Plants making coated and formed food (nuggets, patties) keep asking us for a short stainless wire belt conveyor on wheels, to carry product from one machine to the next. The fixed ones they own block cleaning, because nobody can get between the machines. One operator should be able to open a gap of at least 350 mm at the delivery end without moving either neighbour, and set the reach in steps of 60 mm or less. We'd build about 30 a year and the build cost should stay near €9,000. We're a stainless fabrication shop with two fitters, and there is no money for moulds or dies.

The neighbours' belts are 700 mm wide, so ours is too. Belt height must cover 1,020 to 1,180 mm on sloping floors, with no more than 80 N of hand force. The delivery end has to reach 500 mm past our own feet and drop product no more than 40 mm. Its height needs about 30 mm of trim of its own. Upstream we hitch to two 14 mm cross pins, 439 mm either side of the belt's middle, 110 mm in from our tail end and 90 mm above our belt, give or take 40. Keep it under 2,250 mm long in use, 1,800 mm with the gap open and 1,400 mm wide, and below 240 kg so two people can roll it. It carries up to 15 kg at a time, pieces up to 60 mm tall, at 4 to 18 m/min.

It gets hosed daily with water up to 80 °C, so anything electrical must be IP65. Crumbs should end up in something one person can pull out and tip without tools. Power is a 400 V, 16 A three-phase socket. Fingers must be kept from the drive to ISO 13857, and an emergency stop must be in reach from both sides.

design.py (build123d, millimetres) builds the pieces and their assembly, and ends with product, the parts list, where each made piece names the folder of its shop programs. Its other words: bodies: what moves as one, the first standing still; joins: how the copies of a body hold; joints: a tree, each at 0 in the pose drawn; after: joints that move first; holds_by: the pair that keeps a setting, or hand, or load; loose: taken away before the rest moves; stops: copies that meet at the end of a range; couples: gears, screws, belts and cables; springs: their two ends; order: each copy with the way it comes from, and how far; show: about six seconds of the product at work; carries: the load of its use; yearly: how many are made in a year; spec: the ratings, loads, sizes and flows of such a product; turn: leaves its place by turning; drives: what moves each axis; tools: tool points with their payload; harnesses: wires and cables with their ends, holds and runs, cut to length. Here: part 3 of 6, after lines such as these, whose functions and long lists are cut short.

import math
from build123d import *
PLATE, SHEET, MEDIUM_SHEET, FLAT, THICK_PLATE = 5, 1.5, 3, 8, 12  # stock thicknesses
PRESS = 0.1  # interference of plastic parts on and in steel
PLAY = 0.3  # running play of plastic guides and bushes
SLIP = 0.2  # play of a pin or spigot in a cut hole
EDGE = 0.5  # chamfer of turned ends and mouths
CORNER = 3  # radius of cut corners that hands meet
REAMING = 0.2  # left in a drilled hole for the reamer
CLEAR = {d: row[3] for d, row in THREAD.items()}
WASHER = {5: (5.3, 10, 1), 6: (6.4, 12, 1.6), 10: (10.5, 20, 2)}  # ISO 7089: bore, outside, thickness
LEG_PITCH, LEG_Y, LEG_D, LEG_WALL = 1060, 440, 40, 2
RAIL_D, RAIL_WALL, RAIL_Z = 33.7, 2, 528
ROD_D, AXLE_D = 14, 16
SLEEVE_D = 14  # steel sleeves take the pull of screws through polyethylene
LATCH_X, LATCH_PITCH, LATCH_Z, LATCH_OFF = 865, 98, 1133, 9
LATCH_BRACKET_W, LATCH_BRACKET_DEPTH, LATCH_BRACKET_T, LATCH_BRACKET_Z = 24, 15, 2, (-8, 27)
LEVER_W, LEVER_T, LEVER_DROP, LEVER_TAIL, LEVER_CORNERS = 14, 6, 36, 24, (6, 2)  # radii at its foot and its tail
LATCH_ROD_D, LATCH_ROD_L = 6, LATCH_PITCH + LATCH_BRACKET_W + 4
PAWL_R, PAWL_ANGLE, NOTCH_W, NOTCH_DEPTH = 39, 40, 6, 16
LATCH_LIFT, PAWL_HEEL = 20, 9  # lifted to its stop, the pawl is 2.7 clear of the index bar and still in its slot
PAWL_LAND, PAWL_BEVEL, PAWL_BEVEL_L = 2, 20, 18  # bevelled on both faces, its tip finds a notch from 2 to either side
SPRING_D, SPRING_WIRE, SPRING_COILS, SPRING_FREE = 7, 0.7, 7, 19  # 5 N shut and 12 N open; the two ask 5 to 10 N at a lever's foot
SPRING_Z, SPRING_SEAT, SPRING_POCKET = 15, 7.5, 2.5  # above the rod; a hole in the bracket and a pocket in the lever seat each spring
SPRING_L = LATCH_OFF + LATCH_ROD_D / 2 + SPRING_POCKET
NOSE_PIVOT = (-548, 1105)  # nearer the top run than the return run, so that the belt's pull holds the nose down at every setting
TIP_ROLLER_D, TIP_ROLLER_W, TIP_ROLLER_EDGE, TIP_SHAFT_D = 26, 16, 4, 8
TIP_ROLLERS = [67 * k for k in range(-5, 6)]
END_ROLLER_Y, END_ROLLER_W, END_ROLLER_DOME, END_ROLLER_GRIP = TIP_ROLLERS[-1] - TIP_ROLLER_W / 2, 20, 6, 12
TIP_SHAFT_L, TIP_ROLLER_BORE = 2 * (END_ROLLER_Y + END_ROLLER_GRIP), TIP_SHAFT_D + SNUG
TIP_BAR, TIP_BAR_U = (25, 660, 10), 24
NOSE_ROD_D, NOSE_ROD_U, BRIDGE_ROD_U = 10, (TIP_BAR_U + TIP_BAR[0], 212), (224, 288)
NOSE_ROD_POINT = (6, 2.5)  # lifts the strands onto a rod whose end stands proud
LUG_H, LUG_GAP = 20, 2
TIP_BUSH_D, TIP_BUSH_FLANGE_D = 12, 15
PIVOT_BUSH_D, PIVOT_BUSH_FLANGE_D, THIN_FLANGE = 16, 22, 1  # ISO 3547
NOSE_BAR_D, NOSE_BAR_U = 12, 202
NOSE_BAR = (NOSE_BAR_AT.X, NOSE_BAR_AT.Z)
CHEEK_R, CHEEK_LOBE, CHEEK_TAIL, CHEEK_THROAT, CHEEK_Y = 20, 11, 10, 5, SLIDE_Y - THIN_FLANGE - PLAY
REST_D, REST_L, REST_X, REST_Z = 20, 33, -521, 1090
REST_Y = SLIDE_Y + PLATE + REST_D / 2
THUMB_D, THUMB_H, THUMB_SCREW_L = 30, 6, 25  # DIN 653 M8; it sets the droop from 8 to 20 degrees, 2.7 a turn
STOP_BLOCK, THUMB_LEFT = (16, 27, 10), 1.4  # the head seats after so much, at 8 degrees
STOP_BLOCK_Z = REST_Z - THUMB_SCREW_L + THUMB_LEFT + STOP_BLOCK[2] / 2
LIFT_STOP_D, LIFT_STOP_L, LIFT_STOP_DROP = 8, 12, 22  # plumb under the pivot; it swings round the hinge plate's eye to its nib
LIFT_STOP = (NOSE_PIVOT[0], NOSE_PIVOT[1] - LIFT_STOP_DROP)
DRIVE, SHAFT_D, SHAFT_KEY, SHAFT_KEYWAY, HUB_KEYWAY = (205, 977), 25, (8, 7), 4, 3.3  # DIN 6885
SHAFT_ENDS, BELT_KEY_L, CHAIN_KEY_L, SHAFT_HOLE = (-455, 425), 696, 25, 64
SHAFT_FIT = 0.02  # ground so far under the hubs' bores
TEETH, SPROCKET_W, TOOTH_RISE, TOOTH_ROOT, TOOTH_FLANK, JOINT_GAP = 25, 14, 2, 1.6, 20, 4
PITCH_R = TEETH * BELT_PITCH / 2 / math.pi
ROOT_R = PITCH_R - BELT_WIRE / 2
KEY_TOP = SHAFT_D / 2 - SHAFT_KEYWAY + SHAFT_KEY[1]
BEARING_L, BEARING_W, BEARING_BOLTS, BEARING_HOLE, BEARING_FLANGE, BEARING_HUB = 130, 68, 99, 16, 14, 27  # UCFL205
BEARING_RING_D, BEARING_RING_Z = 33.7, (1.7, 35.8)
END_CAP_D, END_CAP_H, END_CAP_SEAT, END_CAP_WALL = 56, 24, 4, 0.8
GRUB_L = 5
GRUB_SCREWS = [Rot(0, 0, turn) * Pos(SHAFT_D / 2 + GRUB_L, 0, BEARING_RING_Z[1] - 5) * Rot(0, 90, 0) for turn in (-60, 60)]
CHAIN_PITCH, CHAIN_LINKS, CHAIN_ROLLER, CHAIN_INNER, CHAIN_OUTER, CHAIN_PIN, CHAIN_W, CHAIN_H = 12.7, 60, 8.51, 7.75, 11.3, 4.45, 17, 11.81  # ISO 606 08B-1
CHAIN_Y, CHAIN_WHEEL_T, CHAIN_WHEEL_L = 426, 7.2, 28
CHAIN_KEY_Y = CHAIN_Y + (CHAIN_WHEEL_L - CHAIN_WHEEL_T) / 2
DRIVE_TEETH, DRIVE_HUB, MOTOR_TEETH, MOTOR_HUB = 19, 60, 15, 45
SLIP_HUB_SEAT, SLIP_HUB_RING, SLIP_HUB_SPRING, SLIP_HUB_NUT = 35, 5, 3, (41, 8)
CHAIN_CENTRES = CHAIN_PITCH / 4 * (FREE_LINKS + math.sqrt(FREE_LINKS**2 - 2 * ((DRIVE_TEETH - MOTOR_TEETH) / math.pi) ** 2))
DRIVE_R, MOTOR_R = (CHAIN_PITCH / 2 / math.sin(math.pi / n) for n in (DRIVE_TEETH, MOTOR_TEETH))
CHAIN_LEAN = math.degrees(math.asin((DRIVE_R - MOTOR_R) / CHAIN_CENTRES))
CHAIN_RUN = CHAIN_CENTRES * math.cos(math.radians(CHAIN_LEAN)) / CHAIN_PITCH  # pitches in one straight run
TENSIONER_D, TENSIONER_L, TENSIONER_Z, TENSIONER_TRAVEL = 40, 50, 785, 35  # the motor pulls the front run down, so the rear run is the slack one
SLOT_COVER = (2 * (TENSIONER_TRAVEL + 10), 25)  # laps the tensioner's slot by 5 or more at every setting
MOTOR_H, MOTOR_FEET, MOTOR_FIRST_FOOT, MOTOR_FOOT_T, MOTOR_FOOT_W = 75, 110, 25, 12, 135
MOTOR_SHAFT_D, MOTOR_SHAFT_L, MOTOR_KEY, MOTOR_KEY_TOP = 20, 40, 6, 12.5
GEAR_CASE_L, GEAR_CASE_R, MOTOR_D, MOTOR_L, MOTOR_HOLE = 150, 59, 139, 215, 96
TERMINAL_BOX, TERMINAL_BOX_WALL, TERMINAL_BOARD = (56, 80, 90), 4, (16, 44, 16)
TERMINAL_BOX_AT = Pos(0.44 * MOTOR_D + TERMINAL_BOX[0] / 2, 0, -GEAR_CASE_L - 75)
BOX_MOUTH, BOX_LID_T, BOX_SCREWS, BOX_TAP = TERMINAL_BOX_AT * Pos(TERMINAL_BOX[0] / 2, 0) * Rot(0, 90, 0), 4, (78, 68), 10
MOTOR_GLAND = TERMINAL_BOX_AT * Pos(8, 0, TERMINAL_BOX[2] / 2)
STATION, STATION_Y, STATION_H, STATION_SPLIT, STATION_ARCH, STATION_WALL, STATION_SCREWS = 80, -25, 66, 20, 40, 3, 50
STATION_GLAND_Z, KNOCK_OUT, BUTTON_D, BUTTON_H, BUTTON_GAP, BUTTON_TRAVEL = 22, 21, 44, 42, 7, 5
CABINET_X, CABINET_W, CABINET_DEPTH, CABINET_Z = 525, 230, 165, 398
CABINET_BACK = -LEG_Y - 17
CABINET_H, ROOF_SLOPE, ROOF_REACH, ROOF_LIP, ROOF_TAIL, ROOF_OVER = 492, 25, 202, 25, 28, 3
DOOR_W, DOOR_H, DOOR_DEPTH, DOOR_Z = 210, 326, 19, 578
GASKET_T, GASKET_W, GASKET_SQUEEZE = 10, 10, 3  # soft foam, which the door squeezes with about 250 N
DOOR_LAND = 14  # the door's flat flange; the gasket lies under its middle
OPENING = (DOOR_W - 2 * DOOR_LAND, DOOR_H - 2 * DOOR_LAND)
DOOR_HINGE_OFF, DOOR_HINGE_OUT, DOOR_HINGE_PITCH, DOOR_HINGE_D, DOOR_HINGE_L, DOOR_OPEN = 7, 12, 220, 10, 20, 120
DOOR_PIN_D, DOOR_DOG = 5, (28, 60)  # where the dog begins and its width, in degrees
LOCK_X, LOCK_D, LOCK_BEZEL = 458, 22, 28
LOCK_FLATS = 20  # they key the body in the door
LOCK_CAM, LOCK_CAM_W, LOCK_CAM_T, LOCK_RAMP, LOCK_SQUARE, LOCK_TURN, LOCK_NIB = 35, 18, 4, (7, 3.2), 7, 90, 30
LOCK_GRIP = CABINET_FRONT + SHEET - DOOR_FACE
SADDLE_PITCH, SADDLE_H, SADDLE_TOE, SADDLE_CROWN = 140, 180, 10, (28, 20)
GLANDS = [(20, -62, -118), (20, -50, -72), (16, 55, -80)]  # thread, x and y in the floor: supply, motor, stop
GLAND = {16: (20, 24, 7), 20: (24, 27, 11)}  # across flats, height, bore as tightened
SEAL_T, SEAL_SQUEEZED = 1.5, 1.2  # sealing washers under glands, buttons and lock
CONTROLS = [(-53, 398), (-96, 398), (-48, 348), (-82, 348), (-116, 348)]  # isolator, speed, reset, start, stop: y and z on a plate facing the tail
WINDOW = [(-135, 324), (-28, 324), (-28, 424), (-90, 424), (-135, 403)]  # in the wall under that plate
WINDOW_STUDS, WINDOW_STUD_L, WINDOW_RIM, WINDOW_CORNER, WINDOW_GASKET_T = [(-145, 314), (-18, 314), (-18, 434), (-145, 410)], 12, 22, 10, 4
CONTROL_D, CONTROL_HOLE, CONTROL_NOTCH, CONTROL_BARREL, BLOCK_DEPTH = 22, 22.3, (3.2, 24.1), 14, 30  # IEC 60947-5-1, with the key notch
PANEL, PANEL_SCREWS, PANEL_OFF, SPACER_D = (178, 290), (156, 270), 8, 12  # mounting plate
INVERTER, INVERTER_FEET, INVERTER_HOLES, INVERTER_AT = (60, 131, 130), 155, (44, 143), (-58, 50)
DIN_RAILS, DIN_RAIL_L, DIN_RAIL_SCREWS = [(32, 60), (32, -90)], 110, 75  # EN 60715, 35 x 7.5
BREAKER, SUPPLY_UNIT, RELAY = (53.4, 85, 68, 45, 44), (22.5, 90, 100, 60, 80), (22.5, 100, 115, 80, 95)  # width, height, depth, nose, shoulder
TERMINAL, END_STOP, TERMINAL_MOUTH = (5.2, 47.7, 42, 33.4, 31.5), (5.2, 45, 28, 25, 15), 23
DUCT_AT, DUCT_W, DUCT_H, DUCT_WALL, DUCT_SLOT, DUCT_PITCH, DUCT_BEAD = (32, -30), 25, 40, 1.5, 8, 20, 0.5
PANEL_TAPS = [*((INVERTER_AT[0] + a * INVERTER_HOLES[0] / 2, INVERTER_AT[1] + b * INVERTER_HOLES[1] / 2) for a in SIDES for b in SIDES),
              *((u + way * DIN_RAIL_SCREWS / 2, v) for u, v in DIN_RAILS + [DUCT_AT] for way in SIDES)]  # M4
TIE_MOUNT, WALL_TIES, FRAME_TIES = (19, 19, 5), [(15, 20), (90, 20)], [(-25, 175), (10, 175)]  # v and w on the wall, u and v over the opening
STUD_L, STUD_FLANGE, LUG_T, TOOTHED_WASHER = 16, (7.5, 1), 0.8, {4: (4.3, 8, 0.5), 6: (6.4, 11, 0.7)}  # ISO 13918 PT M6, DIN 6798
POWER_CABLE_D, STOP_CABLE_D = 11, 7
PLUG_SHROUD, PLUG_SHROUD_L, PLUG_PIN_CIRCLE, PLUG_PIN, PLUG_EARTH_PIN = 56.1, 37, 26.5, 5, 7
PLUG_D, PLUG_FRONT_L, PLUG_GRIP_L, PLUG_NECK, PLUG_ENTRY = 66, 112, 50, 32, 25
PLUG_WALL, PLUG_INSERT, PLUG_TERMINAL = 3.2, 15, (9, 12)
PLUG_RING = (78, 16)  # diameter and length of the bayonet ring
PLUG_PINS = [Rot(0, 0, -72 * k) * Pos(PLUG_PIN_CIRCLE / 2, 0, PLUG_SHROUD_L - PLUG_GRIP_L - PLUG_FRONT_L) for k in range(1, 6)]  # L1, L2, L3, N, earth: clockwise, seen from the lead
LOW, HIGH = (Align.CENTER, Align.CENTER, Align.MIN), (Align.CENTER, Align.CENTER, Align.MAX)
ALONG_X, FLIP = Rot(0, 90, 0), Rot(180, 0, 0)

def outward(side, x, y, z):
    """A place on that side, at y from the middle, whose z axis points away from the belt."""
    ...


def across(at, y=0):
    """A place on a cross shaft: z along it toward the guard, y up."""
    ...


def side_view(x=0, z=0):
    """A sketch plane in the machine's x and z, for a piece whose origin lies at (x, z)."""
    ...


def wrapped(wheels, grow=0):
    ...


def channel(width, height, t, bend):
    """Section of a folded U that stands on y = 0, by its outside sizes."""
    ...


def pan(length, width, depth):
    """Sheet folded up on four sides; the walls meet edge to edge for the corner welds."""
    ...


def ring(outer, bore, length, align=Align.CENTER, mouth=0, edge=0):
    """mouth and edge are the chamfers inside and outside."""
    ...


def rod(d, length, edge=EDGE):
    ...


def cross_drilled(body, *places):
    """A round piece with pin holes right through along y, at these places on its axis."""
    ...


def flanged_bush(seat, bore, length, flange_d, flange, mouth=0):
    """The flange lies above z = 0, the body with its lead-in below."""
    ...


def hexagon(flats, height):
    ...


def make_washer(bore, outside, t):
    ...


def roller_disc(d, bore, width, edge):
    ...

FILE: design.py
def make_latch_bracket():
    """The latch's pieces have their origin on the rod's axis."""
    with BuildPart() as part:
        with BuildSketch(Plane((0, LATCH_OFF, LATCH_BRACKET_Z[0]), (-1, 0, 0), (0, 0, 1))):
            add(channel(LATCH_BRACKET_W, LATCH_BRACKET_DEPTH, LATCH_BRACKET_T, LATCH_BRACKET_T))
        extrude(amount=LATCH_BRACKET_Z[1] - LATCH_BRACKET_Z[0])
        fillet(part.edges().filter_by(Axis.X).group_by(Axis.Y)[0], CORNER)
        with Locations(Plane.YZ):
            Hole((LATCH_ROD_D + PLAY) / 2)
        with Locations(across((0, SPRING_Z))):
            Hole(SPRING_SEAT / 2)
    return part.part


def make_latch_rod():
    return rod(LATCH_ROD_D, LATCH_ROD_L)


def make_latch_lever():
    """Pulled out at its foot, it frees the carriage; let go, the spring behind its tail drops the pawl into the next notch."""
    with BuildPart() as part:
        with BuildSketch(Plane.XZ.offset(LATCH_ROD_D / 2)) as outline:
            with Locations((0, LEVER_TAIL)):
                Rectangle(LEVER_W, LEVER_DROP + LEVER_TAIL, align=(Align.CENTER, Align.MAX))
            fillet(outline.vertices().group_by(Axis.Y)[0], LEVER_CORNERS[0])
            fillet(outline.vertices().group_by(Axis.Y)[-1], LEVER_CORNERS[1])
        extrude(amount=LEVER_T)
        with Locations(outward(1, 0, -LATCH_ROD_D / 2, SPRING_Z)):
            Hole(SPRING_SEAT / 2, SPRING_POCKET)
    return part.part


def make_pawl():
    """Its edge meets the top of the slot when shut, and its heel the bracket when open. x points inboard, y up, z along the rod."""
    way, back = Vector(0, -1).rotate(Axis.Z, PAWL_ANGLE), -LATCH_ROD_D / 2
    toe, seat, lift = (back, -math.sqrt(PAWL_R**2 - back**2)), LATCH_OFF - LATCH_BRACKET_T, math.radians(LATCH_LIFT)
    heel = [(LATCH_ROD_D, (seat - LATCH_ROD_D * math.cos(lift)) / math.sin(lift)), ((seat - PAWL_HEEL * math.sin(lift)) / math.cos(lift), PAWL_HEEL)]
    bevel = (PLATE - PAWL_LAND) / 2 / math.tan(math.radians(PAWL_BEVEL))
    with BuildPart() as part:
        with BuildSketch():
            with BuildLine():
                Polyline(way * PAWL_R, way * LATCH_ROD_D / way.X, *heel, (back, PAWL_HEEL), toe)
                ThreePointArc(toe, (0, -PAWL_R), way * PAWL_R)
            make_face()
            SlotCenterPoint((back, 0), (0, 0), LATCH_ROD_D + SLIP, mode=Mode.SUBTRACT)
        extrude(amount=PLATE / 2, both=True)
        with BuildSketch(Plane(way * PAWL_R, way.rotate(Axis.Z, -90), way)):
            Polygon((0, PAWL_LAND / 2), (bevel, PLATE / 2), (0, PLATE / 2), align=None)
            mirror(about=Plane.XZ)
        extrude(amount=PAWL_BEVEL_L, both=True, mode=Mode.SUBTRACT)
    return part.part


def make_latch_spring():
    return ring(SPRING_D, SPRING_D - 2 * SPRING_WIRE, SPRING_L, LOW)


# Nose

def make_nose_cheek():
    """A round boss that turns on the nose axle, at the origin, and lies wholly under the belt's top run. Its lobe carries the cross rod,
    its tail the stop block, and a seat in its rim the lift stop."""
    with BuildPart() as part:
        with BuildSketch(side_view(*NOSE_PIVOT)) as outline:
            add(wrapped([(NOSE_PIVOT, CHEEK_R), (NOSE_BAR, CHEEK_LOBE)]))
            add(wrapped([((REST_X, STOP_BLOCK_Z), CHEEK_TAIL), (NOSE_BAR, CHEEK_LOBE)]))
            fillet(outline.vertices().sort_by_distance((*LIFT_STOP, 0))[0], CHEEK_THROAT)
            with Locations(LIFT_STOP):
                Circle(LIFT_STOP_D / 2, mode=Mode.SUBTRACT)
            with Locations(NOSE_PIVOT):
                Circle(PIVOT_BUSH_D / 2, mode=Mode.SUBTRACT)
            with Locations(NOSE_BAR):
                Circle((NOSE_BAR_D + SLIP) / 2, mode=Mode.SUBTRACT)
        extrude(amount=PLATE / 2, both=True)
    return part.part


def make_lift_stop():
    """Welded across a cheek's rim, flush with its inner face."""
    return rod(LIFT_STOP_D, LIFT_STOP_L)


def make_nose_cross_rod():
    return rod(NOSE_BAR_D, 2 * CHEEK_Y)


def make_nose_rod():
    """Its pointed end, at +z, meets the oncoming belt."""
    straight = NOSE_ROD_U[1] - NOSE_ROD_U[0] - NOSE_ROD_POINT[0]
    with BuildPart() as part:
        Cylinder(NOSE_ROD_D / 2, straight, align=LOW)
        chamfer(part.edges().sort_by(Axis.Z)[0], EDGE)
        with Locations((0, 0, straight)):
            Cone(NOSE_ROD_D / 2, NOSE_ROD_D / 2 - NOSE_ROD_POINT[1], NOSE_ROD_POINT[0], align=LOW)
    return part.part


def make_tip_bar():
    """Ties the nose rods, below the belt's joints."""
    with BuildPart() as part:
        Box(*TIP_BAR, align=(Align.MIN, Align.CENTER, Align.MIN))
    return part.part


def make_tip_lug():
    """Butts against the tip bar; the origin is on the tip shaft."""
    root = TIP_BAR[2] / 2
    with BuildPart() as part:
        with BuildSketch(Plane.XZ):
            add(wrapped([((0, 0), LUG_H / 2), ((TIP_BAR_U, root), root)]))
            with Locations((TIP_BAR_U, 0)):
                Rectangle(LUG_H, 2 * LUG_H, align=(Align.MIN, Align.CENTER), mode=Mode.SUBTRACT)
            Circle(TIP_BUSH_D / 2, mode=Mode.SUBTRACT)
        extrude(amount=PLATE / 2, both=True)
    return part.part


def make_tip_bush():
    """Its play takes up what welding leaves of the lugs' line."""
    return flanged_bush(TIP_BUSH_D + PRESS, TIP_SHAFT_D + PLAY, PLATE, TIP_BUSH_FLANGE_D, THIN_FLANGE)


def make_pivot_bush():
    return flanged_bush(PIVOT_BUSH_D + PRESS / 2, ROD_D + 0.1, PLATE, PIVOT_BUSH_FLANGE_D, THIN_FLANGE)


def make_tip_shaft():
    return cross_drilled(rod(TIP_SHAFT_D, TIP_SHAFT_L), *TIP_ROLLERS)


def tip_roller_blank():
    return roller_disc(TIP_ROLLER_D, TIP_ROLLER_BORE, TIP_ROLLER_W, TIP_ROLLER_EDGE)


def make_tip_roller():
    return cross_drilled(tip_roller_blank(), 0)


def end_roller_blank():
    """Closed and rounded at +z, over the end of the tip shaft; the origin is in the mouth of its bore."""
    with BuildPart() as part:
        Cylinder(TIP_ROLLER_D / 2, END_ROLLER_W, align=LOW)
        fillet(part.edges().sort_by(Axis.Z)[-1], END_ROLLER_DOME)
        fillet(part.edges().sort_by(Axis.Z)[0], TIP_ROLLER_EDGE)
        with Locations(FLIP):
            CounterSinkHole(TIP_ROLLER_BORE / 2, TIP_SHAFT_D / 2 + EDGE, END_ROLLER_GRIP + 1, counter_sink_angle=90)
            Hole((TIP_SHAFT_D - REAMING) / 2, END_ROLLER_GRIP + 2)
    return part.part


def make_tip_end_roller():
    return cross_drilled(end_roller_blank(), TIP_ROLLER_W / 2)


def make_stop_block():
    """Stands out from a cheek toward +y; the origin is in the middle of the thumb screw's hole."""
    with BuildPart() as part:
        with Locations((0, CHEEK_Y - REST_Y)):
            Box(*STOP_BLOCK, align=(Align.CENTER, Align.MIN, Align.CENTER))
        Hole(4)  # tapped M8
    return part.part


def make_thumb_screw():
    with BuildPart() as part:
        Cylinder(THUMB_D / 2, THUMB_H, align=LOW)
        chamfer(part.edges().filter_by(GeomType.CIRCLE), 2 * EDGE)
        with BuildSketch():  # knurl
            with PolarLocations(THUMB_D / 2, 36):
                RegularPolygon(0.6, 4)
        extrude(amount=THUMB_H, mode=Mode.SUBTRACT)
        Cylinder(4, THUMB_SCREW_L, align=HIGH)
    return part.part


# Belt drive. Pieces on a shaft have z along it and the key at +x.

def make_drive_shaft():
    """z points to the chain end; the origin is at the middle of the belt."""
    with BuildPart() as part:
        with Locations((0, 0, -sum(SHAFT_ENDS) / 2)):
            add(rod(SHAFT_D - SHAFT_FIT, SHAFT_ENDS[1] - SHAFT_ENDS[0], 2 * EDGE))
        with BuildSketch(Plane.YZ.offset(SHAFT_D / 2)):
            SlotOverall(BELT_KEY_L + SHAFT_KEY[0], SHAFT_KEY[0], rotation=90)
            with Locations((0, CHAIN_KEY_Y)):
                SlotOverall(CHAIN_KEY_L, SHAFT_KEY[0], rotation=90)
        extrude(amount=-SHAFT_KEYWAY, mode=Mode.SUBTRACT)
    return part.part


def make_belt_key():
    with BuildPart() as part:
        Box(SHAFT_KEY[1], SHAFT_KEY[0], BELT_KEY_L, align=(Align.MAX, Align.CENTER, Align.CENTER))
    return part.part


def make_chain_key():
    with BuildPart() as part:
        with BuildSketch(Plane.YZ):
            SlotOverall(CHAIN_KEY_L, SHAFT_KEY[0], rotation=90)
        extrude(amount=-SHAFT_KEY[1])
    return part.part


def disc_blank(radius):
    return ring(2 * radius, SHAFT_D, SPROCKET_W, mouth=EDGE, edge=EDGE)


def keyed_disc(radius):
    with BuildPart() as part:
        add(disc_blank(radius))
        Box(SHAFT_D / 2 + HUB_KEYWAY, SHAFT_KEY[0], SPROCKET_W, align=(Align.MIN, Align.CENTER, Align.CENTER), mode=Mode.SUBTRACT)
        with Locations(Plane.YZ):  # M6 set screw on the key
            Cylinder(3, 2 * radius, align=LOW, mode=Mode.SUBTRACT)
    return part.part


def tooth_gap():
    """The gap on +x: a round root in which a strand lies, and flanks that let it in and out."""
    reach = 2 * TOOTH_RISE
    return wrapped([((ROOT_R + TOOTH_ROOT, 0), TOOTH_ROOT), ((ROOT_R + TOOTH_ROOT + reach, 0), TOOTH_ROOT + reach * math.sin(math.radians(TOOTH_FLANK)))])


def make_belt_sprocket():
    with BuildPart() as part:
        add(keyed_disc(PITCH_R + TOOTH_RISE))
        with BuildSketch():
            with PolarLocations(0, TEETH, start_angle=180):
                add(tooth_gap())
        extrude(amount=SPROCKET_W, both=True, mode=Mode.SUBTRACT)
    return part.part


def make_plain_disc():
    return keyed_disc(ROOT_R)


def make_bearing_housing():
    """UCFL205 with its outer ring and seals; the flange's back is z = 0."""
    ear = (BEARING_L - BEARING_BOLTS) / 2
    with BuildPart() as part:
        with BuildSketch():
            add(wrapped([((BEARING_BOLTS / 2, 0), ear), ((0, 0), BEARING_W / 2), ((-BEARING_BOLTS / 2, 0), ear), ((0, 0), BEARING_W / 2)]))
        extrude(amount=BEARING_FLANGE)
        Cone(BEARING_W / 2 - 1, 0.46 * BEARING_W, BEARING_HUB, align=LOW)
        with Locations(Pos(0, 0, 21) * Rot(0, 0, 50) * Rot(0, 90, 0)):  # grease nipple
            Cylinder(3.5, BEARING_W / 2 + 4, align=LOW)
            Cylinder(2.2, BEARING_W / 2 + 8, align=LOW)
        Hole(BEARING_RING_D / 2 + 0.05)
        with Locations((0, 0, 16)):  # ball track
            Cylinder(BEARING_RING_D / 2 + 3.05, 8.1, mode=Mode.SUBTRACT)
        with Locations((0, 0, BEARING_HUB)):
            Cylinder(END_CAP_D / 2, END_CAP_SEAT, align=HIGH, mode=Mode.SUBTRACT)
        with GridLocations(BEARING_BOLTS, 0, 2, 1):
            Hole(BEARING_HOLE / 2)
    return part.part


def make_bearing_cap():
    """Covers the turning shaft end and its grub screws on the side that has no guard."""
    with BuildPart() as part:
        Cylinder(END_CAP_D / 2 + PRESS / 4, END_CAP_H, align=LOW)
        fillet(part.edges().sort_by(Axis.Z)[-1], 6)
        offset(amount=-END_CAP_WALL, openings=part.faces().sort_by(Axis.Z)[0])
    return part.part


def make_bearing_ring():
    """The inner ring, locked on the shaft by its two grub screws."""
    with BuildPart() as part:
        with Locations((0, 0, BEARING_RING_Z[0])):
            Cylinder(BEARING_RING_D / 2, BEARING_RING_Z[1] - BEARING_RING_Z[0], align=LOW)
        with Locations((0, 0, 16)):
            Cylinder(BEARING_RING_D / 2 + 3, 8)
        Hole(SHAFT_D / 2)
        with Locations(*GRUB_SCREWS):
            Cylinder(3, 3 * GRUB_L, mode=Mode.SUBTRACT)
    return part.part


def chain_wheel(teeth, bore, hub, key, key_top, first_seat):
    """08B-1 sprocket; the teeth are centred on z = 0 and the hub points to +z."""
    pitch_r, seat = CHAIN_PITCH / 2 / math.sin(math.pi / teeth), 0.51 * CHAIN_ROLLER
    tip_r, half = pitch_r + 2.6, CHAIN_WHEEL_T / 2
    with BuildPart() as part:
        with BuildSketch(Plane.XZ):
            Polygon((bore / 2, -half), (tip_r - 6, -half), (tip_r, 1.6 - half), (tip_r, half - 1.6), (tip_r - 6, half), (hub / 2, half), (hub / 2, CHAIN_WHEEL_L - half), (bore / 2, CHAIN_WHEEL_L - half), align=None)
        revolve(axis=Axis.Z)
        with BuildSketch():
            with PolarLocations(pitch_r, teeth, start_angle=first_seat):
                Circle(seat)
                Polygon((-0.42 * seat, -0.9 * seat), (3.5, -1.46 * seat), (3.5, 1.46 * seat), (-0.42 * seat, 0.9 * seat), align=None)
        extrude(amount=half, both=True, mode=Mode.SUBTRACT)
        Box(key_top + 0.3, key, 3 * CHAIN_WHEEL_L, align=(Align.MIN, Align.CENTER, Align.CENTER), mode=Mode.SUBTRACT)
        with Locations(Pos(0, 0, CHAIN_WHEEL_L / 2) * Rot(0, 90, 0)):  # M6 set screw on the key
            Cylinder(3, hub, align=LOW, mode=Mode.SUBTRACT)
    return part.part


def make_drive_chain_wheel():
    return chain_wheel(DRIVE_TEETH, SHAFT_D, DRIVE_HUB, SHAFT_KEY[0], KEY_TOP, -CHAIN_LEAN)

def make_motor_chain_wheel():
    """Bought on its slip hub: a nut and a disc spring squeeze the wheel between two friction linings, which slip when the belt jams."""
    spring = -CHAIN_WHEEL_T / 2 - SLIP_HUB_RING
    with BuildPart() as part:
        with Locations((0, 0, spring)):
            Cylinder(MOTOR_HUB / 2, SLIP_HUB_RING, align=LOW)
            Cone(SLIP_HUB_SEAT / 2, MOTOR_HUB / 2 - 1, SLIP_HUB_SPRING, align=HIGH)
        with Locations(Pos(0, 0, spring - SLIP_HUB_SPRING) * FLIP):
            add(hexagon(*SLIP_HUB_NUT))
        Hole(MOTOR_SHAFT_D / 2)
        add(chain_wheel(MOTOR_TEETH, MOTOR_SHAFT_D, MOTOR_HUB, MOTOR_KEY, MOTOR_KEY_TOP, CHAIN_LEAN + -CHAIN_RUN % 1 * 360 / MOTOR_TEETH))
    return part.part


def make_roller_chain():
    """Drawn in place: the drive wheel at the origin, the motor's below it at -y."""
    wrap = MOTOR_TEETH * (0.5 - CHAIN_LEAN / 180)
    motor, right, left = Vector(0, -CHAIN_CENTRES), Vector(1, 0).rotate(Axis.Z, -CHAIN_LEAN), Vector(-1, 0).rotate(Axis.Z, CHAIN_LEAN)
    pins = []
    for k in range(CHAIN_LINKS):
        if k < CHAIN_RUN:
            pins.append(right * DRIVE_R + right.rotate(Axis.Z, -90) * k * CHAIN_PITCH)
        elif k < CHAIN_RUN + wrap:
            pins.append(motor + right.rotate(Axis.Z, (CHAIN_RUN - k) * 360 / MOTOR_TEETH) * MOTOR_R)
        elif k < 2 * CHAIN_RUN + wrap:
            pins.append(motor + left * MOTOR_R + left.rotate(Axis.Z, -90) * (k - CHAIN_RUN - wrap) * CHAIN_PITCH)
        else:
            pins.append(left.rotate(Axis.Z, (2 * CHAIN_RUN + wrap - k) * 360 / DRIVE_TEETH) * DRIVE_R)
    links = []
    for gap, width, pin, pin_l in ((CHAIN_INNER, CHAIN_OUTER, CHAIN_ROLLER, CHAIN_INNER), (CHAIN_OUTER + 0.1, CHAIN_OUTER + 3.2, CHAIN_PIN, CHAIN_W)):
        with BuildPart() as link:
            with BuildSketch():
                SlotCenterToCenter(CHAIN_PITCH, CHAIN_H)
            extrude(amount=width / 2, both=True)
            Box(3 * CHAIN_PITCH, 2 * CHAIN_H, gap, mode=Mode.SUBTRACT)
            with GridLocations(CHAIN_PITCH, 0, 2, 1):
                Cylinder(pin / 2, pin_l)
                if pin == CHAIN_ROLLER:
                    Hole(CHAIN_PIN / 2 + 0.08)
        links.append(link.solid())
    places = [Location((p + q) / 2, (0, 0, math.degrees(math.atan2(q.Y - p.Y, q.X - p.X)))) for p, q in zip(pins, pins[1:] + pins[:1])]
    return Part(Compound([links[k % 2].moved(place) for k, place in enumerate(places)]).wrapped)


def make_chain_tensioner():
    """A polyethylene slipper on the slack run, clamped in a slot of the side plate."""
    return ring(TENSIONER_D, SLEEVE_D - PRESS, TENSIONER_L, LOW, mouth=EDGE, edge=2 * EDGE)


def make_tensioner_sleeve():
    return ring(SLEEVE_D, CLEAR[8], TENSIONER_L, LOW, edge=0.3)


def make_slot_cover():
    """Clamped under the tensioner's nut, it moves with the bolt and keeps fingers out of the slot."""
    with BuildPart() as part:
        with BuildSketch():
            RectangleRounded(*SLOT_COVER, CORNER)
            Circle(CLEAR[8] / 2, mode=Mode.SUBTRACT)
        extrude(amount=SHEET)
    return part.part


def make_gear_motor_case():
    """The origin is at the output shaft's shoulder; the shaft points to +z, the feet to -y, the terminal box to +x."""
    feet = -MOTOR_FIRST_FOOT - MOTOR_FEET / 2
    with BuildPart() as part:
        with Locations((0, 0, -GEAR_CASE_L - MOTOR_L)):  # fan cowl
            Cylinder(MOTOR_D / 2, 0.3 * MOTOR_L, align=LOW)
        fillet(part.edges().sort_by(Axis.Z)[0], 7)
        with BuildSketch(Plane.XY.offset(-GEAR_CASE_L - MOTOR_L)):  # air inlet
            with PolarLocations(0.28 * MOTOR_D, 18):
                Rectangle(0.26 * MOTOR_D, 5)
        extrude(amount=12, mode=Mode.SUBTRACT)
        with BuildSketch(Plane.XY.offset(-GEAR_CASE_L)):  # finned housing
            Circle(0.44 * MOTOR_D)
            with PolarLocations(0.45 * MOTOR_D, 28):
                Rectangle(0.09 * MOTOR_D, 0.02 * MOTOR_D)
        extrude(amount=-0.7 * MOTOR_L)
        with Locations(TERMINAL_BOX_AT):
            Box(*TERMINAL_BOX)
        with BuildSketch(BOX_MOUTH):
            Rectangle(TERMINAL_BOX[2] - 2 * TERMINAL_BOX_WALL, TERMINAL_BOX[1] - 2 * TERMINAL_BOX_WALL)
            with GridLocations(*BOX_SCREWS, 2, 2):
                Circle(5, mode=Mode.SUBTRACT)
        extrude(amount=TERMINAL_BOX_WALL - TERMINAL_BOX[0], mode=Mode.SUBTRACT)
        with Locations(BOX_MOUTH), GridLocations(*BOX_SCREWS, 2, 2):
            Hole(2, BOX_TAP)  # tapped M4
        with Locations(MOTOR_GLAND):
            Cylinder(10, TERMINAL_BOX_WALL, align=HIGH, mode=Mode.SUBTRACT)  # M20 x 1.5
        with Locations((0, 0, -GEAR_CASE_L)):
            Cylinder(0.48 * MOTOR_D, 20, align=HIGH)  # motor flange
            Cone(GEAR_CASE_R, 0.75 * GEAR_CASE_R, GEAR_CASE_L - 2, align=LOW)
        with Locations(Pos(0, -MOTOR_H, feet) * Rot(-90, 0, 0)):
            Box(MOTOR_FOOT_W, MOTOR_FEET + 24, MOTOR_FOOT_T, align=LOW)
            Box(MOTOR_FEET - 30, MOTOR_FEET + 20, MOTOR_H, align=LOW)
            Cylinder(7, MOTOR_H + GEAR_CASE_R + 6, align=LOW)  # breather
            with GridLocations(MOTOR_FEET, MOTOR_FEET, 2, 2):
                Cylinder(CLEAR[8] / 2, MOTOR_FOOT_T, align=LOW, mode=Mode.SUBTRACT)
                with Locations((0, 0, MOTOR_FOOT_T)):  # room for a socket
                    Cylinder(10, 2 * MOTOR_H, align=LOW, mode=Mode.SUBTRACT)
        Cylinder(MOTOR_SHAFT_D / 2 + 0.1, 82, align=HIGH, mode=Mode.SUBTRACT)
        with Locations((0, 0, -40)):  # room of the output gear
            Cylinder(35.2, 20.4, mode=Mode.SUBTRACT)
    return part.part


def make_terminal_box_lid():
    with BuildPart() as part:
        Box(TERMINAL_BOX[2], TERMINAL_BOX[1], BOX_LID_T, align=LOW)
        chamfer(part.edges().group_by(Axis.Z)[-1], 1.5)
        with GridLocations(*BOX_SCREWS, 2, 2):
            Hole(CLEAR[4] / 2)
    return part.part


def make_motor_terminal_board():
    with BuildPart() as part:
        Box(*TERMINAL_BOARD, align=LOW)
    return part.part


def make_gear_motor_shaft():
    with BuildPart() as part:
        with Locations((0, 0, MOTOR_SHAFT_L)):
            Cylinder(MOTOR_SHAFT_D / 2, MOTOR_SHAFT_L + 80, align=HIGH)
        with Locations((0, 0, -40)):  # output gear
            Cylinder(35, 20)
        with BuildSketch(Plane.YZ):  # key
            with Locations((0, MOTOR_SHAFT_L / 2 + 2)):
                SlotOverall(32, MOTOR_KEY, rotation=90)
        extrude(amount=MOTOR_KEY_TOP)
    return part.part


# Control cabinet; shell, frame, floor and roof have their origin in the middle of its lower back edge

def roof_line(lift=0):
    """y and z of the roof's underside from back to drip edge, or of a line so far outside it."""
    slope, ridge = math.radians(ROOF_SLOPE), -5
    eave = CABINET_H - (ROOF_REACH + ridge) * math.tan(slope)
    return [(ROOF_TAIL, CABINET_H + lift), (ridge - lift * math.tan(slope / 2), CABINET_H + lift),
            (-ROOF_REACH - lift, eave + lift * math.tan(math.pi / 4 - slope / 2)), (-ROOF_REACH - lift, eave - ROOF_LIP)]


def cabinet_side(front, back):
    """The cabinet's side view between two values of y."""
    _, ridge, eave, drip = roof_line()
    with BuildSketch() as side:
        Polygon((1, 0), (1, CABINET_H), ridge, eave, drip, (-CABINET_DEPTH, drip[1]), (-CABINET_DEPTH, 0), align=None)
        fillet([side.vertices().sort_by_distance((*corner, 0))[0] for corner in (ridge, eave)], 2)
        with Locations((front, 0)):
            Rectangle(back - front, CABINET_H, align=Align.MIN, mode=Mode.INTERSECT)
    return side.sketch


def window(rim=0, corner=CORNER):
    """The opening for the controls, or an outline so far round it."""
    with BuildSketch() as outline:
        Polygon(*WINDOW, align=None)
        if rim:
            offset(amount=rim, kind=Kind.INTERSECTION)
        fillet(outline.vertices(), corner)
    return outline.sketch


def make_cabinet_shell():
    with BuildPart() as part:
        with BuildSketch(Plane.XY.rotated((0, 0, 180))):
            add(channel(CABINET_W, CABINET_DEPTH, SHEET, SHEET))
        extrude(amount=CABINET_H)
        with BuildSketch(Plane.YZ):
            add(cabinet_side(-CABINET_DEPTH, 1))
        extrude(amount=CABINET_W, both=True, mode=Mode.INTERSECT)
        with BuildSketch(Plane.YZ):
            add(window())
        extrude(amount=CABINET_W, mode=Mode.SUBTRACT)
    return part.part


def make_control_plate():
    """Carries the isolator and the controls, which are wired outside the cabinet and come out with it for service"""
    with BuildPart() as part:
        with BuildSketch(Plane.YZ):
            add(window(WINDOW_RIM, WINDOW_CORNER))
            with Locations(*WINDOW_STUDS):
                Circle(CLEAR[6] / 2, mode=Mode.SUBTRACT)
            with Locations(*CONTROLS):
                Circle(CONTROL_HOLE / 2, mode=Mode.SUBTRACT)
                Rectangle(CONTROL_NOTCH[0], CONTROL_NOTCH[1] - CONTROL_HOLE / 2, align=(Align.CENTER, Align.MIN), mode=Mode.SUBTRACT)
        extrude(amount=MEDIUM_SHEET)
    return part.part


def make_control_gasket():
    with BuildPart() as part:
        with BuildSketch(Plane.YZ):
            add(window(WINDOW_RIM, WINDOW_CORNER))
            add(window(), mode=Mode.SUBTRACT)
            with Locations(*WINDOW_STUDS):
                Circle(WASHER[6][1] / 2 + SLIP, mode=Mode.SUBTRACT)
        extrude(amount=WINDOW_GASKET_T)
    return part.part


def make_roof_cheek():
    """Closes the side of the roof's overhang; its butt weld to the shell is ground flush."""
    with BuildPart() as part:
        with BuildSketch(Plane.YZ):
            add(cabinet_side(-ROOF_REACH, -CABINET_DEPTH))
        extrude(amount=SHEET / 2, both=True)
    return part.part


def make_cabinet_roof():
    with BuildPart() as part:
        with BuildSketch(Plane.YZ):
            with BuildLine():
                under = FilletPolyline(*roof_line(), radius=SHEET)
                over = FilletPolyline(*roof_line(SHEET), radius=2 * SHEET)
                Line(under @ 0, over @ 0)
                Line(under @ 1, over @ 1)
            make_face()
        extrude(amount=CABINET_W / 2 + ROOF_OVER, both=True)
    return part.part


def make_cabinet_frame():
    ridge = roof_line()[1]
    with BuildPart() as part:
        with BuildSketch(Plane.XZ.offset(CABINET_DEPTH)):
            Rectangle(CABINET_W - 2 * SHEET, CABINET_H - (CABINET_DEPTH + ridge[0]) * math.tan(math.radians(ROOF_SLOPE)), align=(Align.CENTER, Align.MIN))
            with Locations((0, DOOR_Z - CABINET_Z)):
                RectangleRounded(*OPENING, CORNER, mode=Mode.SUBTRACT)
        extrude(amount=-SHEET)
    return part.part


def make_cabinet_floor():
    with BuildPart() as part:
        with BuildSketch():
            with Locations((0, -CABINET_DEPTH / 2)):
                RectangleRounded(CABINET_W - 2 * SHEET, CABINET_DEPTH - 2 * SHEET, SHEET)
            for thread, x, y in GLANDS:
                with Locations((x, y)):
                    Circle(thread / 2 + 0.2, mode=Mode.SUBTRACT)
        extrude(amount=SHEET)
    return part.part


def make_cabinet_saddle():
    """Ties the cabinet's back to the side rail, whose axis is the origin."""
    back = CABINET_BACK + LEG_Y
    with BuildPart() as part:
        with BuildSketch(Plane.YZ):
            Polygon((back, 0), (SADDLE_CROWN[0], 0), SADDLE_CROWN, (back + SADDLE_TOE, SADDLE_H / 2), (back, SADDLE_H / 2), align=None)
            mirror(about=Plane.XZ)
            SlotCenterPoint((back, 0), (0, 0), RAIL_D, mode=Mode.SUBTRACT)
        extrude(amount=MEDIUM_SHEET / 2, both=True)
    return part.part


def make_cabinet_door():
    with BuildPart() as part:
        add(pan(DOOR_W, DOOR_H, DOOR_DEPTH))
        with BuildSketch():
            with Locations((LOCK_X - CABINET_X, 0)):
                Circle(LOCK_D / 2 + 0.25)
                Rectangle(LOCK_FLATS + SLIP, LOCK_FLATS + SLIP, mode=Mode.INTERSECT)
        extrude(amount=SHEET, mode=Mode.SUBTRACT)
    return part.part


def make_door_flange():
    """Welded flush into the door's rim and ground flat: the face that presses the gasket"""
    with BuildPart() as part:
        with BuildSketch():
            Rectangle(DOOR_W - 2 * SHEET, DOOR_H - 2 * SHEET)
            RectangleRounded(*OPENING, CORNER, mode=Mode.SUBTRACT)
        extrude(amount=MEDIUM_SHEET)
    return part.part


def make_door_gasket():
    with BuildPart() as part:
        with BuildSketch():
            RectangleRounded(DOOR_W - DOOR_LAND + GASKET_W, DOOR_H - DOOR_LAND + GASKET_W, CORNER)
            RectangleRounded(DOOR_W - DOOR_LAND - GASKET_W, DOOR_H - DOOR_LAND - GASKET_W, CORNER, mode=Mode.SUBTRACT)
        extrude(amount=GASKET_T)
    return part.part


def hinge_half(flag_way, reach, align):
    with BuildPart() as part:
        Cylinder(DOOR_HINGE_D / 2, DOOR_HINGE_L, align=align)
        with Locations(Rot(0, 0, flag_way)):
            Box(reach, 4, DOOR_HINGE_L, align=(Align.MIN, *align[1:]))
    return part.part


def make_hinge_pin_half():
    """The half of a weld-on hinge that grips the pin; its dog meets the end of a recess in the other half."""
    with BuildPart() as part:
        add(hinge_half(90, DOOR_HINGE_OUT, HIGH))
        with BuildSketch(Plane.XZ.rotated((0, 0, DOOR_DOG[0]))):
            Rectangle(DOOR_HINGE_D / 2, 4, align=Align.MIN)
        revolve(axis=Axis.Z, revolution_arc=DOOR_DOG[1])
        Hole(DOOR_PIN_D / 2)
    return part.part


def make_hinge_eye_half():
    with BuildPart() as part:
        add(hinge_half(180, DOOR_HINGE_OFF, LOW))
        Hole(DOOR_PIN_D / 2 + 0.05)
        with BuildSketch(Plane.XZ.rotated((0, 0, DOOR_DOG[0] - DOOR_OPEN))):
            Rectangle(DOOR_HINGE_D, 4.2, align=Align.MIN)
        revolve(axis=Axis.Z, revolution_arc=DOOR_OPEN + DOOR_DOG[1] + 5, mode=Mode.SUBTRACT)
    return part.part


def make_hinge_pin():
    """Driven in when the door is hung."""
    with BuildPart() as part:
        Cylinder(DOOR_PIN_D / 2, 2 * DOOR_HINGE_L, align=HIGH)
        Cylinder(4, 1.5, align=LOW)
        chamfer(part.edges().group_by(Axis.Z)[0] + part.edges().group_by(Axis.Z)[-1], 0.8)
    return part.part


def make_lock_body():
    with BuildPart() as part:
        with Locations((0, 0, SEAL_SQUEEZED)):
            Cylinder(LOCK_D / 2, LOCK_GRIP + SEAL_SQUEEZED - 0.1, align=HIGH)
            Box(LOCK_FLATS, LOCK_FLATS, 2 * LOCK_GRIP, align=HIGH, mode=Mode.INTERSECT)
            Cone(LOCK_BEZEL / 2, LOCK_D / 2, 6 - SEAL_SQUEEZED, align=LOW)
        Hole(6.1)
        with BuildSketch(Plane.XZ.rotated((0, 0, -LOCK_TURN))):  # the cam's nib runs in this recess
            with Locations((0, 2.2 - LOCK_GRIP)):
                Rectangle(LOCK_D, 3, align=(Align.MIN, Align.MAX))
        revolve(axis=Axis.Z, revolution_arc=LOCK_TURN + LOCK_NIB, mode=Mode.SUBTRACT)
    return part.part


def make_lock_insert():
    """The hexagon and spindle of the quarter-turn lock; a square at its end drives the cam."""
    with BuildPart() as part:
        with Locations((0, 0, 6.1)):
            add(hexagon(13, 9))
            Cylinder(6, LOCK_GRIP + 6.1, align=HIGH)
        with Locations((0, 0, 0.2 - LOCK_GRIP - LOCK_CAM_T)):
            Box(LOCK_SQUARE, LOCK_SQUARE, LOCK_CAM_T, align=LOW)
            Cylinder(2.5, 12, align=LOW, mode=Mode.SUBTRACT)  # tapped M5
    return part.part


def make_lock_cam():
    """A ramp along both flanks and round the tip draws the door onto its gasket."""
    half, tip = LOCK_CAM_W / 2, (LOCK_CAM_W / 2 - LOCK_CAM, 0, -LOCK_GRIP)
    with BuildPart() as part:
        with BuildSketch(Plane.XY.offset(-LOCK_GRIP)):
            SlotCenterPoint((tip[0] / 2, 0), (0, 0), LOCK_CAM_W)
            Rectangle(LOCK_SQUARE, LOCK_SQUARE, mode=Mode.SUBTRACT)
        extrude(amount=-LOCK_CAM_T)
        with BuildSketch(Plane(tip, (0, 1, 0), (1, 0, 0))) as ramps:
            Polygon((half - LOCK_RAMP[0], 0), (half + LOCK_RAMP[0], -2 * LOCK_RAMP[1]), (half + LOCK_RAMP[0], 0), align=None)
            mirror(about=Plane.YZ)
        extrude(amount=-tip[0] - LOCK_D / 2, mode=Mode.SUBTRACT)
        revolve(ramps.sketch.faces().sort_by(Axis.Y)[-1], Axis(tip, (0, 0, 1)), 180, mode=Mode.SUBTRACT)
        with BuildSketch(Plane.XZ):  # nib
            with Locations((6.4, -LOCK_GRIP)):
                Rectangle(2.4, 2, align=Align.MIN)
        revolve(axis=Axis.Z, revolution_arc=LOCK_NIB)
    return part.part


def make_cable_gland(thread):
    flats, height, bore = GLAND[thread]
    with BuildPart() as part:
        Cylinder(0.47 * flats, height, align=LOW)
        fillet(part.edges().sort_by(Axis.Z)[-1], 4)
        with Locations((0, 0, 0), (0, 0, 10)):
            add(hexagon(flats, 7))
        Cylinder(thread / 2, 9, align=HIGH)
        Hole(bore / 2)
    return part.part


def control_head(bezel):
    with BuildPart() as part:
        Cylinder(bezel / 2, 11, align=LOW)
        chamfer(part.edges().sort_by(Axis.Z)[-1], 2)
        Cylinder(CONTROL_D / 2, CONTROL_BARREL, align=HIGH)
    return part.part


def make_push_button():
    with BuildPart() as part:
        add(control_head(29.5))
        Cylinder(11, 13, align=LOW)
    return part.part


def make_control_knob(bezel):
    with BuildPart() as part:
        add(control_head(bezel))
        Box(bezel - 6, 8, 24, align=LOW)
    return part.part


def make_contact_block(width, height):
    """Its key lies in the notch of the hole, at -x; the head's barrel screws into it through the plate."""
    with BuildPart() as part:
        with Locations((-CONTROL_HOLE / 2, 0)):
            Box(CONTROL_NOTCH[1] - CONTROL_HOLE - SLIP, CONTROL_NOTCH[0] - SLIP, MEDIUM_SHEET - EDGE, align=(Align.MAX, Align.CENTER, Align.MIN))
        Cylinder(CONTROL_D / 2 + 3, CONTROL_BARREL, align=HIGH)
        with Locations((0, 0, -CONTROL_BARREL)):
            Box(height, width, BLOCK_DEPTH, align=HIGH)
        Cylinder(CONTROL_D / 2, CONTROL_BARREL, align=HIGH, mode=Mode.SUBTRACT)
    return part.part


def make_panel_spacer():
    return ring(SPACER_D, 5, PANEL_OFF, HIGH)  # tapped M5


def make_mounting_plate():
    with BuildPart() as part:
        with BuildSketch():
            RectangleRounded(*PANEL, CORNER)
            with GridLocations(*PANEL_SCREWS, 2, 2):
                Circle(CLEAR[5] / 2, mode=Mode.SUBTRACT)
            with Locations(*PANEL_TAPS):
                Circle(2, mode=Mode.SUBTRACT)  # tapped M4
        extrude(amount=-PLATE)
    return part.part


def make_inverter():
    """Mains and motor terminals below, control terminals on top."""
    width, height, depth = INVERTER
    with BuildPart() as part:
        Box(width, INVERTER_FEET, 3, align=LOW)
        with GridLocations(*INVERTER_HOLES, 2, 2):
            Hole(2.5)
        Box(width, height, depth - 3, align=LOW)
        with Locations((0, 0, 3)), GridLocations(7, 0, 8, 1):  # heat sink
            Box(5, height, 12, align=LOW, mode=Mode.SUBTRACT)
        with Locations((0, 25)):  # keypad
            Box(width - 16, 50, depth - 1, align=LOW)
        with Locations((0, 38, depth - 1)):  # display
            Box(width - 24, 14, 1, align=HIGH, mode=Mode.SUBTRACT)
        with Locations((0, 15, depth)), GridLocations(13, 12, 3, 2):  # keys
            Cylinder(4, 1, align=HIGH)
        with Locations((0, -35, depth - 3)), GridLocations(0, 6, 1, 7):  # louvres
            Box(width - 16, 2.5, 2, align=HIGH, mode=Mode.SUBTRACT)
    return part.part


def make_din_rail():
    with BuildPart() as part:
        with BuildSketch(Plane.YZ):
            Rectangle(27, 7.5, align=(Align.CENTER, Align.MIN))
            with Locations((0, 7)):
                Rectangle(35, 1)
            with Locations((0, 1)):
                Rectangle(25, 7.5, align=(Align.CENTER, Align.MIN), mode=Mode.SUBTRACT)
        extrude(amount=DIN_RAIL_L / 2, both=True)
        with GridLocations(DIN_RAIL_SCREWS, 0, 2, 1):
            Hole(CLEAR[4] / 2)
    return part.part


def make_rail_device(width, height, depth, nose, shoulder):
    """Its lips snap over the flanges of a rail that stands on z = 0."""
    with BuildPart() as part:
        with Locations((0, 0, 2)):
            Box(width, height, shoulder + 5.5, align=LOW)
            Box(width, nose, depth + 5.5, align=LOW)
            Box(width, 34, 5.5, align=LOW, mode=Mode.SUBTRACT)
        with Locations((0, 0, 7)):
            Box(width, 35, 1, mode=Mode.SUBTRACT)
    return part.part


def wired_device(sizes, poles, screw):
    """A rail device with a row of terminal screws in each shoulder."""
    width, height, _, nose, shoulder = sizes
    with BuildPart() as part:
        add(make_rail_device(*sizes))
        with Locations((0, 0, shoulder + 7.5)), GridLocations(width / poles, (height + nose) / 2, poles, 2):
            Hole(screw / 2, 5)
    return part.part


def make_circuit_breaker():
    with BuildPart() as part:
        add(wired_device(BREAKER, 3, 7))
        with Locations((0, 6, BREAKER[2] + 7.5)):  # toggle
            Box(BREAKER[0] - 4, 8, 7, align=LOW)
    return part.part


def make_rail_module(sizes, poles, lamps):
    with BuildPart() as part:
        add(wired_device(sizes, poles, 4))
        with Locations((0, 0, sizes[2] + 7.5)), GridLocations(0, 8, 1, lamps):
            Cylinder(1.5, 1)
    return part.part


def make_terminal():
    with BuildPart() as part:
        add(make_rail_device(*TERMINAL))
        with Locations((0, 0, TERMINAL[2] + 7.5)), GridLocations(0, TERMINAL[3] - 10, 1, 2):  # screws
            Hole(1.9, 8)
    return part.part


def make_earth_terminal():
    """The middle screw clamps its foot to the rail."""
    with BuildPart() as part:
        add(make_terminal())
        with Locations((0, 0, TERMINAL[2] + 7.5)):
            Hole(1.9, 16)
    return part.part


def duct_outline():
    with BuildSketch() as outline:
        Rectangle(DUCT_W, DUCT_H, align=(Align.CENTER, Align.MIN))
        with Locations((0, DUCT_H - DUCT_WALL)):  # beads for the cover
            Trapezoid(DUCT_W + 2 * DUCT_BEAD, DUCT_WALL, math.degrees(math.atan2(DUCT_WALL, DUCT_BEAD)), align=(Align.CENTER, Align.MIN))
    return outline.sketch


def make_wiring_duct():
    with BuildPart() as part:
        with BuildSketch(Plane.YZ):
            add(duct_outline())
            with Locations((0, DUCT_WALL)):
                Rectangle(DUCT_W - 2 * DUCT_WALL, DUCT_H, align=(Align.CENTER, Align.MIN), mode=Mode.SUBTRACT)
        extrude(amount=DIN_RAIL_L / 2, both=True)
        with Locations((0, 0, 6)), GridLocations(DUCT_PITCH, 0, DIN_RAIL_L // DUCT_PITCH, 1):
            Box(DUCT_SLOT, 2 * DUCT_W, DUCT_H, align=LOW, mode=Mode.SUBTRACT)
        with GridLocations(DIN_RAIL_SCREWS, 0, 2, 1):
            Hole(CLEAR[4] / 2)
    return part.part


def make_duct_cover():
    with BuildPart() as part:
        with BuildSketch(Plane.YZ):
            with Locations((0, DUCT_H + DUCT_WALL)):
                RectangleRounded(DUCT_W + 2 * DUCT_WALL, 4 * DUCT_WALL, 1, align=(Align.CENTER, Align.MAX))
            add(duct_outline(), mode=Mode.SUBTRACT)
        extrude(amount=DIN_RAIL_L / 2, both=True)
    return part.part


def make_tie_mount():
    with BuildPart() as part:
        Box(*TIE_MOUNT[:2], 2, align=LOW)
        Box(9, 9, TIE_MOUNT[2], align=LOW)
        with Locations((0, 0, 2)):  # the tie goes under the bridge
            Box(4, 9, 1.8, align=LOW, mode=Mode.SUBTRACT)
    return part.part


def make_weld_stud(length):
    with BuildPart() as part:
        Cylinder(3, length, align=LOW)
        Cylinder(STUD_FLANGE[0] / 2, STUD_FLANGE[1], align=LOW)
    return part.part


def make_toothed_washer(d):
    with BuildPart() as part:
        add(make_washer(*TOOTHED_WASHER[d]))
        with PolarLocations(TOOTHED_WASHER[d][1] / 2, 12):
            Box(0.4 * d, 0.8, 2, mode=Mode.SUBTRACT)
    return part.part


# Emergency stop station; the origin is under its base

def station_half(mode):
    """The box, parted along an arch on each side."""
    half = STATION / 2
    with BuildPart() as base_side:
        for plane in (Plane.XZ, Plane.YZ):
            with BuildSketch(plane):
                with BuildLine():
                    Polyline((7 - half, STATION_SPLIT), (-STATION, STATION_SPLIT), (-STATION, -1), (STATION, -1), (STATION, STATION_SPLIT), (half - 7, STATION_SPLIT))
                    ThreePointArc((half - 7, STATION_SPLIT), (0, STATION_ARCH), (7 - half, STATION_SPLIT))
                make_face()
            extrude(amount=STATION, both=True)
    with BuildPart() as part:
        with BuildSketch():
            RectangleRounded(STATION, STATION, 6)
        extrude(amount=STATION_H)
        fillet(part.edges().group_by(Axis.Z)[-1], 4)
        with Locations((0, 0, 8)):
            Box(STATION - 2 * STATION_WALL, STATION - 2 * STATION_WALL, STATION_H - 8 - STATION_WALL, align=LOW, mode=Mode.SUBTRACT)
        add(base_side.part, mode=mode)
    return part.part


def make_station_base():
    with BuildPart() as part:
        add(station_half(Mode.INTERSECT))
        with Locations((0, 18)):  # two opening contacts
            Box(30, 28, STATION_H - 20 - BUTTON_TRAVEL, align=LOW)
        with GridLocations(STATION_SCREWS, 0, 2, 1):
            Cylinder(2, 7, align=LOW, mode=Mode.SUBTRACT)  # M4 inserts
        with PolarLocations(STATION / 2, 3, angular_range=270), Locations(Pos(0, 0, STATION_GLAND_Z) * ALONG_X):
            Hole(KNOCK_OUT / 2, STATION_WALL / 2)
        with Locations(outward(-1, 0, STATION / 2, STATION_GLAND_Z)):
            Hole(8, 2 * STATION_WALL)  # M16 x 1.5
    return part.part


def make_station_lid():
    with BuildPart() as part:
        add(station_half(Mode.SUBTRACT))
        Hole(CONTROL_HOLE / 2)
    return part.part


def make_button_collar():
    return flanged_bush(CONTROL_HOLE, 16.2, 10, 36, BUTTON_GAP + 4)


def make_stop_mushroom():
    """The origin is on the lid."""
    with BuildPart() as part:
        with Locations((0, 0, BUTTON_GAP + BUTTON_H)):
            Cylinder(BUTTON_D / 2, 12, align=HIGH)
            fillet(part.edges().sort_by(Axis.Z)[-1], 5)
            Cylinder(BUTTON_D / 2 - 1.5, BUTTON_H, align=HIGH)
        Cylinder(18.2, BUTTON_GAP + 4 + BUTTON_TRAVEL, align=LOW, mode=Mode.SUBTRACT)
        Cylinder(8, 40)
        with Locations((0, 0, -10)):
            Cylinder(10, 3, align=HIGH)
    return part.part


# Mains plug; the origin is where the lead enters, and the pins point to -z

def make_plug_grip():
    with BuildPart() as part:
        Cylinder(PLUG_NECK / 2, PLUG_GRIP_L, align=HIGH)
        fillet(part.edges().sort_by(Axis.Z)[-1], 5)
        with Locations((0, 0, -PLUG_GRIP_L)):
            Cone(PLUG_D / 2 - 2, PLUG_NECK / 2 + 3, PLUG_GRIP_L - 14, align=LOW)
            Cone(PLUG_D / 2 - 2 - PLUG_WALL, PLUG_NECK / 2 + 3, PLUG_GRIP_L - PLUG_ENTRY, align=LOW, mode=Mode.SUBTRACT)
        Hole(POWER_CABLE_D / 2)
    return part.part


def make_plug_front():
    with BuildPart() as part:
        with Locations((0, 0, -PLUG_GRIP_L)):
            Cylinder(PLUG_D / 2, PLUG_FRONT_L - PLUG_SHROUD_L, align=HIGH)
        fillet(part.edges().filter_by(GeomType.CIRCLE), 2)
        with Locations((0, 0, -PLUG_GRIP_L - PLUG_FRONT_L)):
            Cylinder(PLUG_SHROUD / 2, PLUG_SHROUD_L, align=LOW)
            with Locations((PLUG_SHROUD / 2, 0)):  # key, beside the earth pin
                Cylinder(3, PLUG_SHROUD_L, align=LOW)
            with Locations((0, 0, PLUG_SHROUD_L)):  # bayonet ring, for the socket or the cap
                Cylinder(PLUG_RING[0] / 2, PLUG_RING[1], align=LOW)
            Cylinder(PLUG_SHROUD / 2 - PLUG_WALL, PLUG_SHROUD_L, align=LOW, mode=Mode.SUBTRACT)
        with Locations((0, 0, -PLUG_GRIP_L)):  # room for the cores
            Cylinder(PLUG_D / 2 - 2 - PLUG_WALL, PLUG_FRONT_L - PLUG_SHROUD_L - PLUG_INSERT, align=HIGH, mode=Mode.SUBTRACT)
        with Locations(*PLUG_PINS[:-1]):
            Cylinder(PLUG_PIN / 2, PLUG_INSERT, align=LOW, mode=Mode.SUBTRACT)
        with Locations(PLUG_PINS[-1]):
            Cylinder(PLUG_EARTH_PIN / 2, PLUG_INSERT, align=LOW, mode=Mode.SUBTRACT)
    return part.part


def make_plug_cap():
    """Keeps the hose out while the plug hangs unplugged; the origin is on the face of the bayonet ring."""
    with BuildPart() as part:
        Cylinder(PLUG_D / 2, PLUG_SHROUD_L + PLUG_WALL, align=HIGH)
        fillet(part.edges().sort_by(Axis.Z)[0], 2)
        Cylinder(PLUG_SHROUD / 2 + SLIP, PLUG_SHROUD_L + SLIP, align=HIGH, mode=Mode.SUBTRACT)
        with Locations((PLUG_SHROUD / 2, 0)):  # room for the key
            Cylinder(3 + SLIP, PLUG_SHROUD_L + SLIP, align=HIGH, mode=Mode.SUBTRACT)
    return part.part
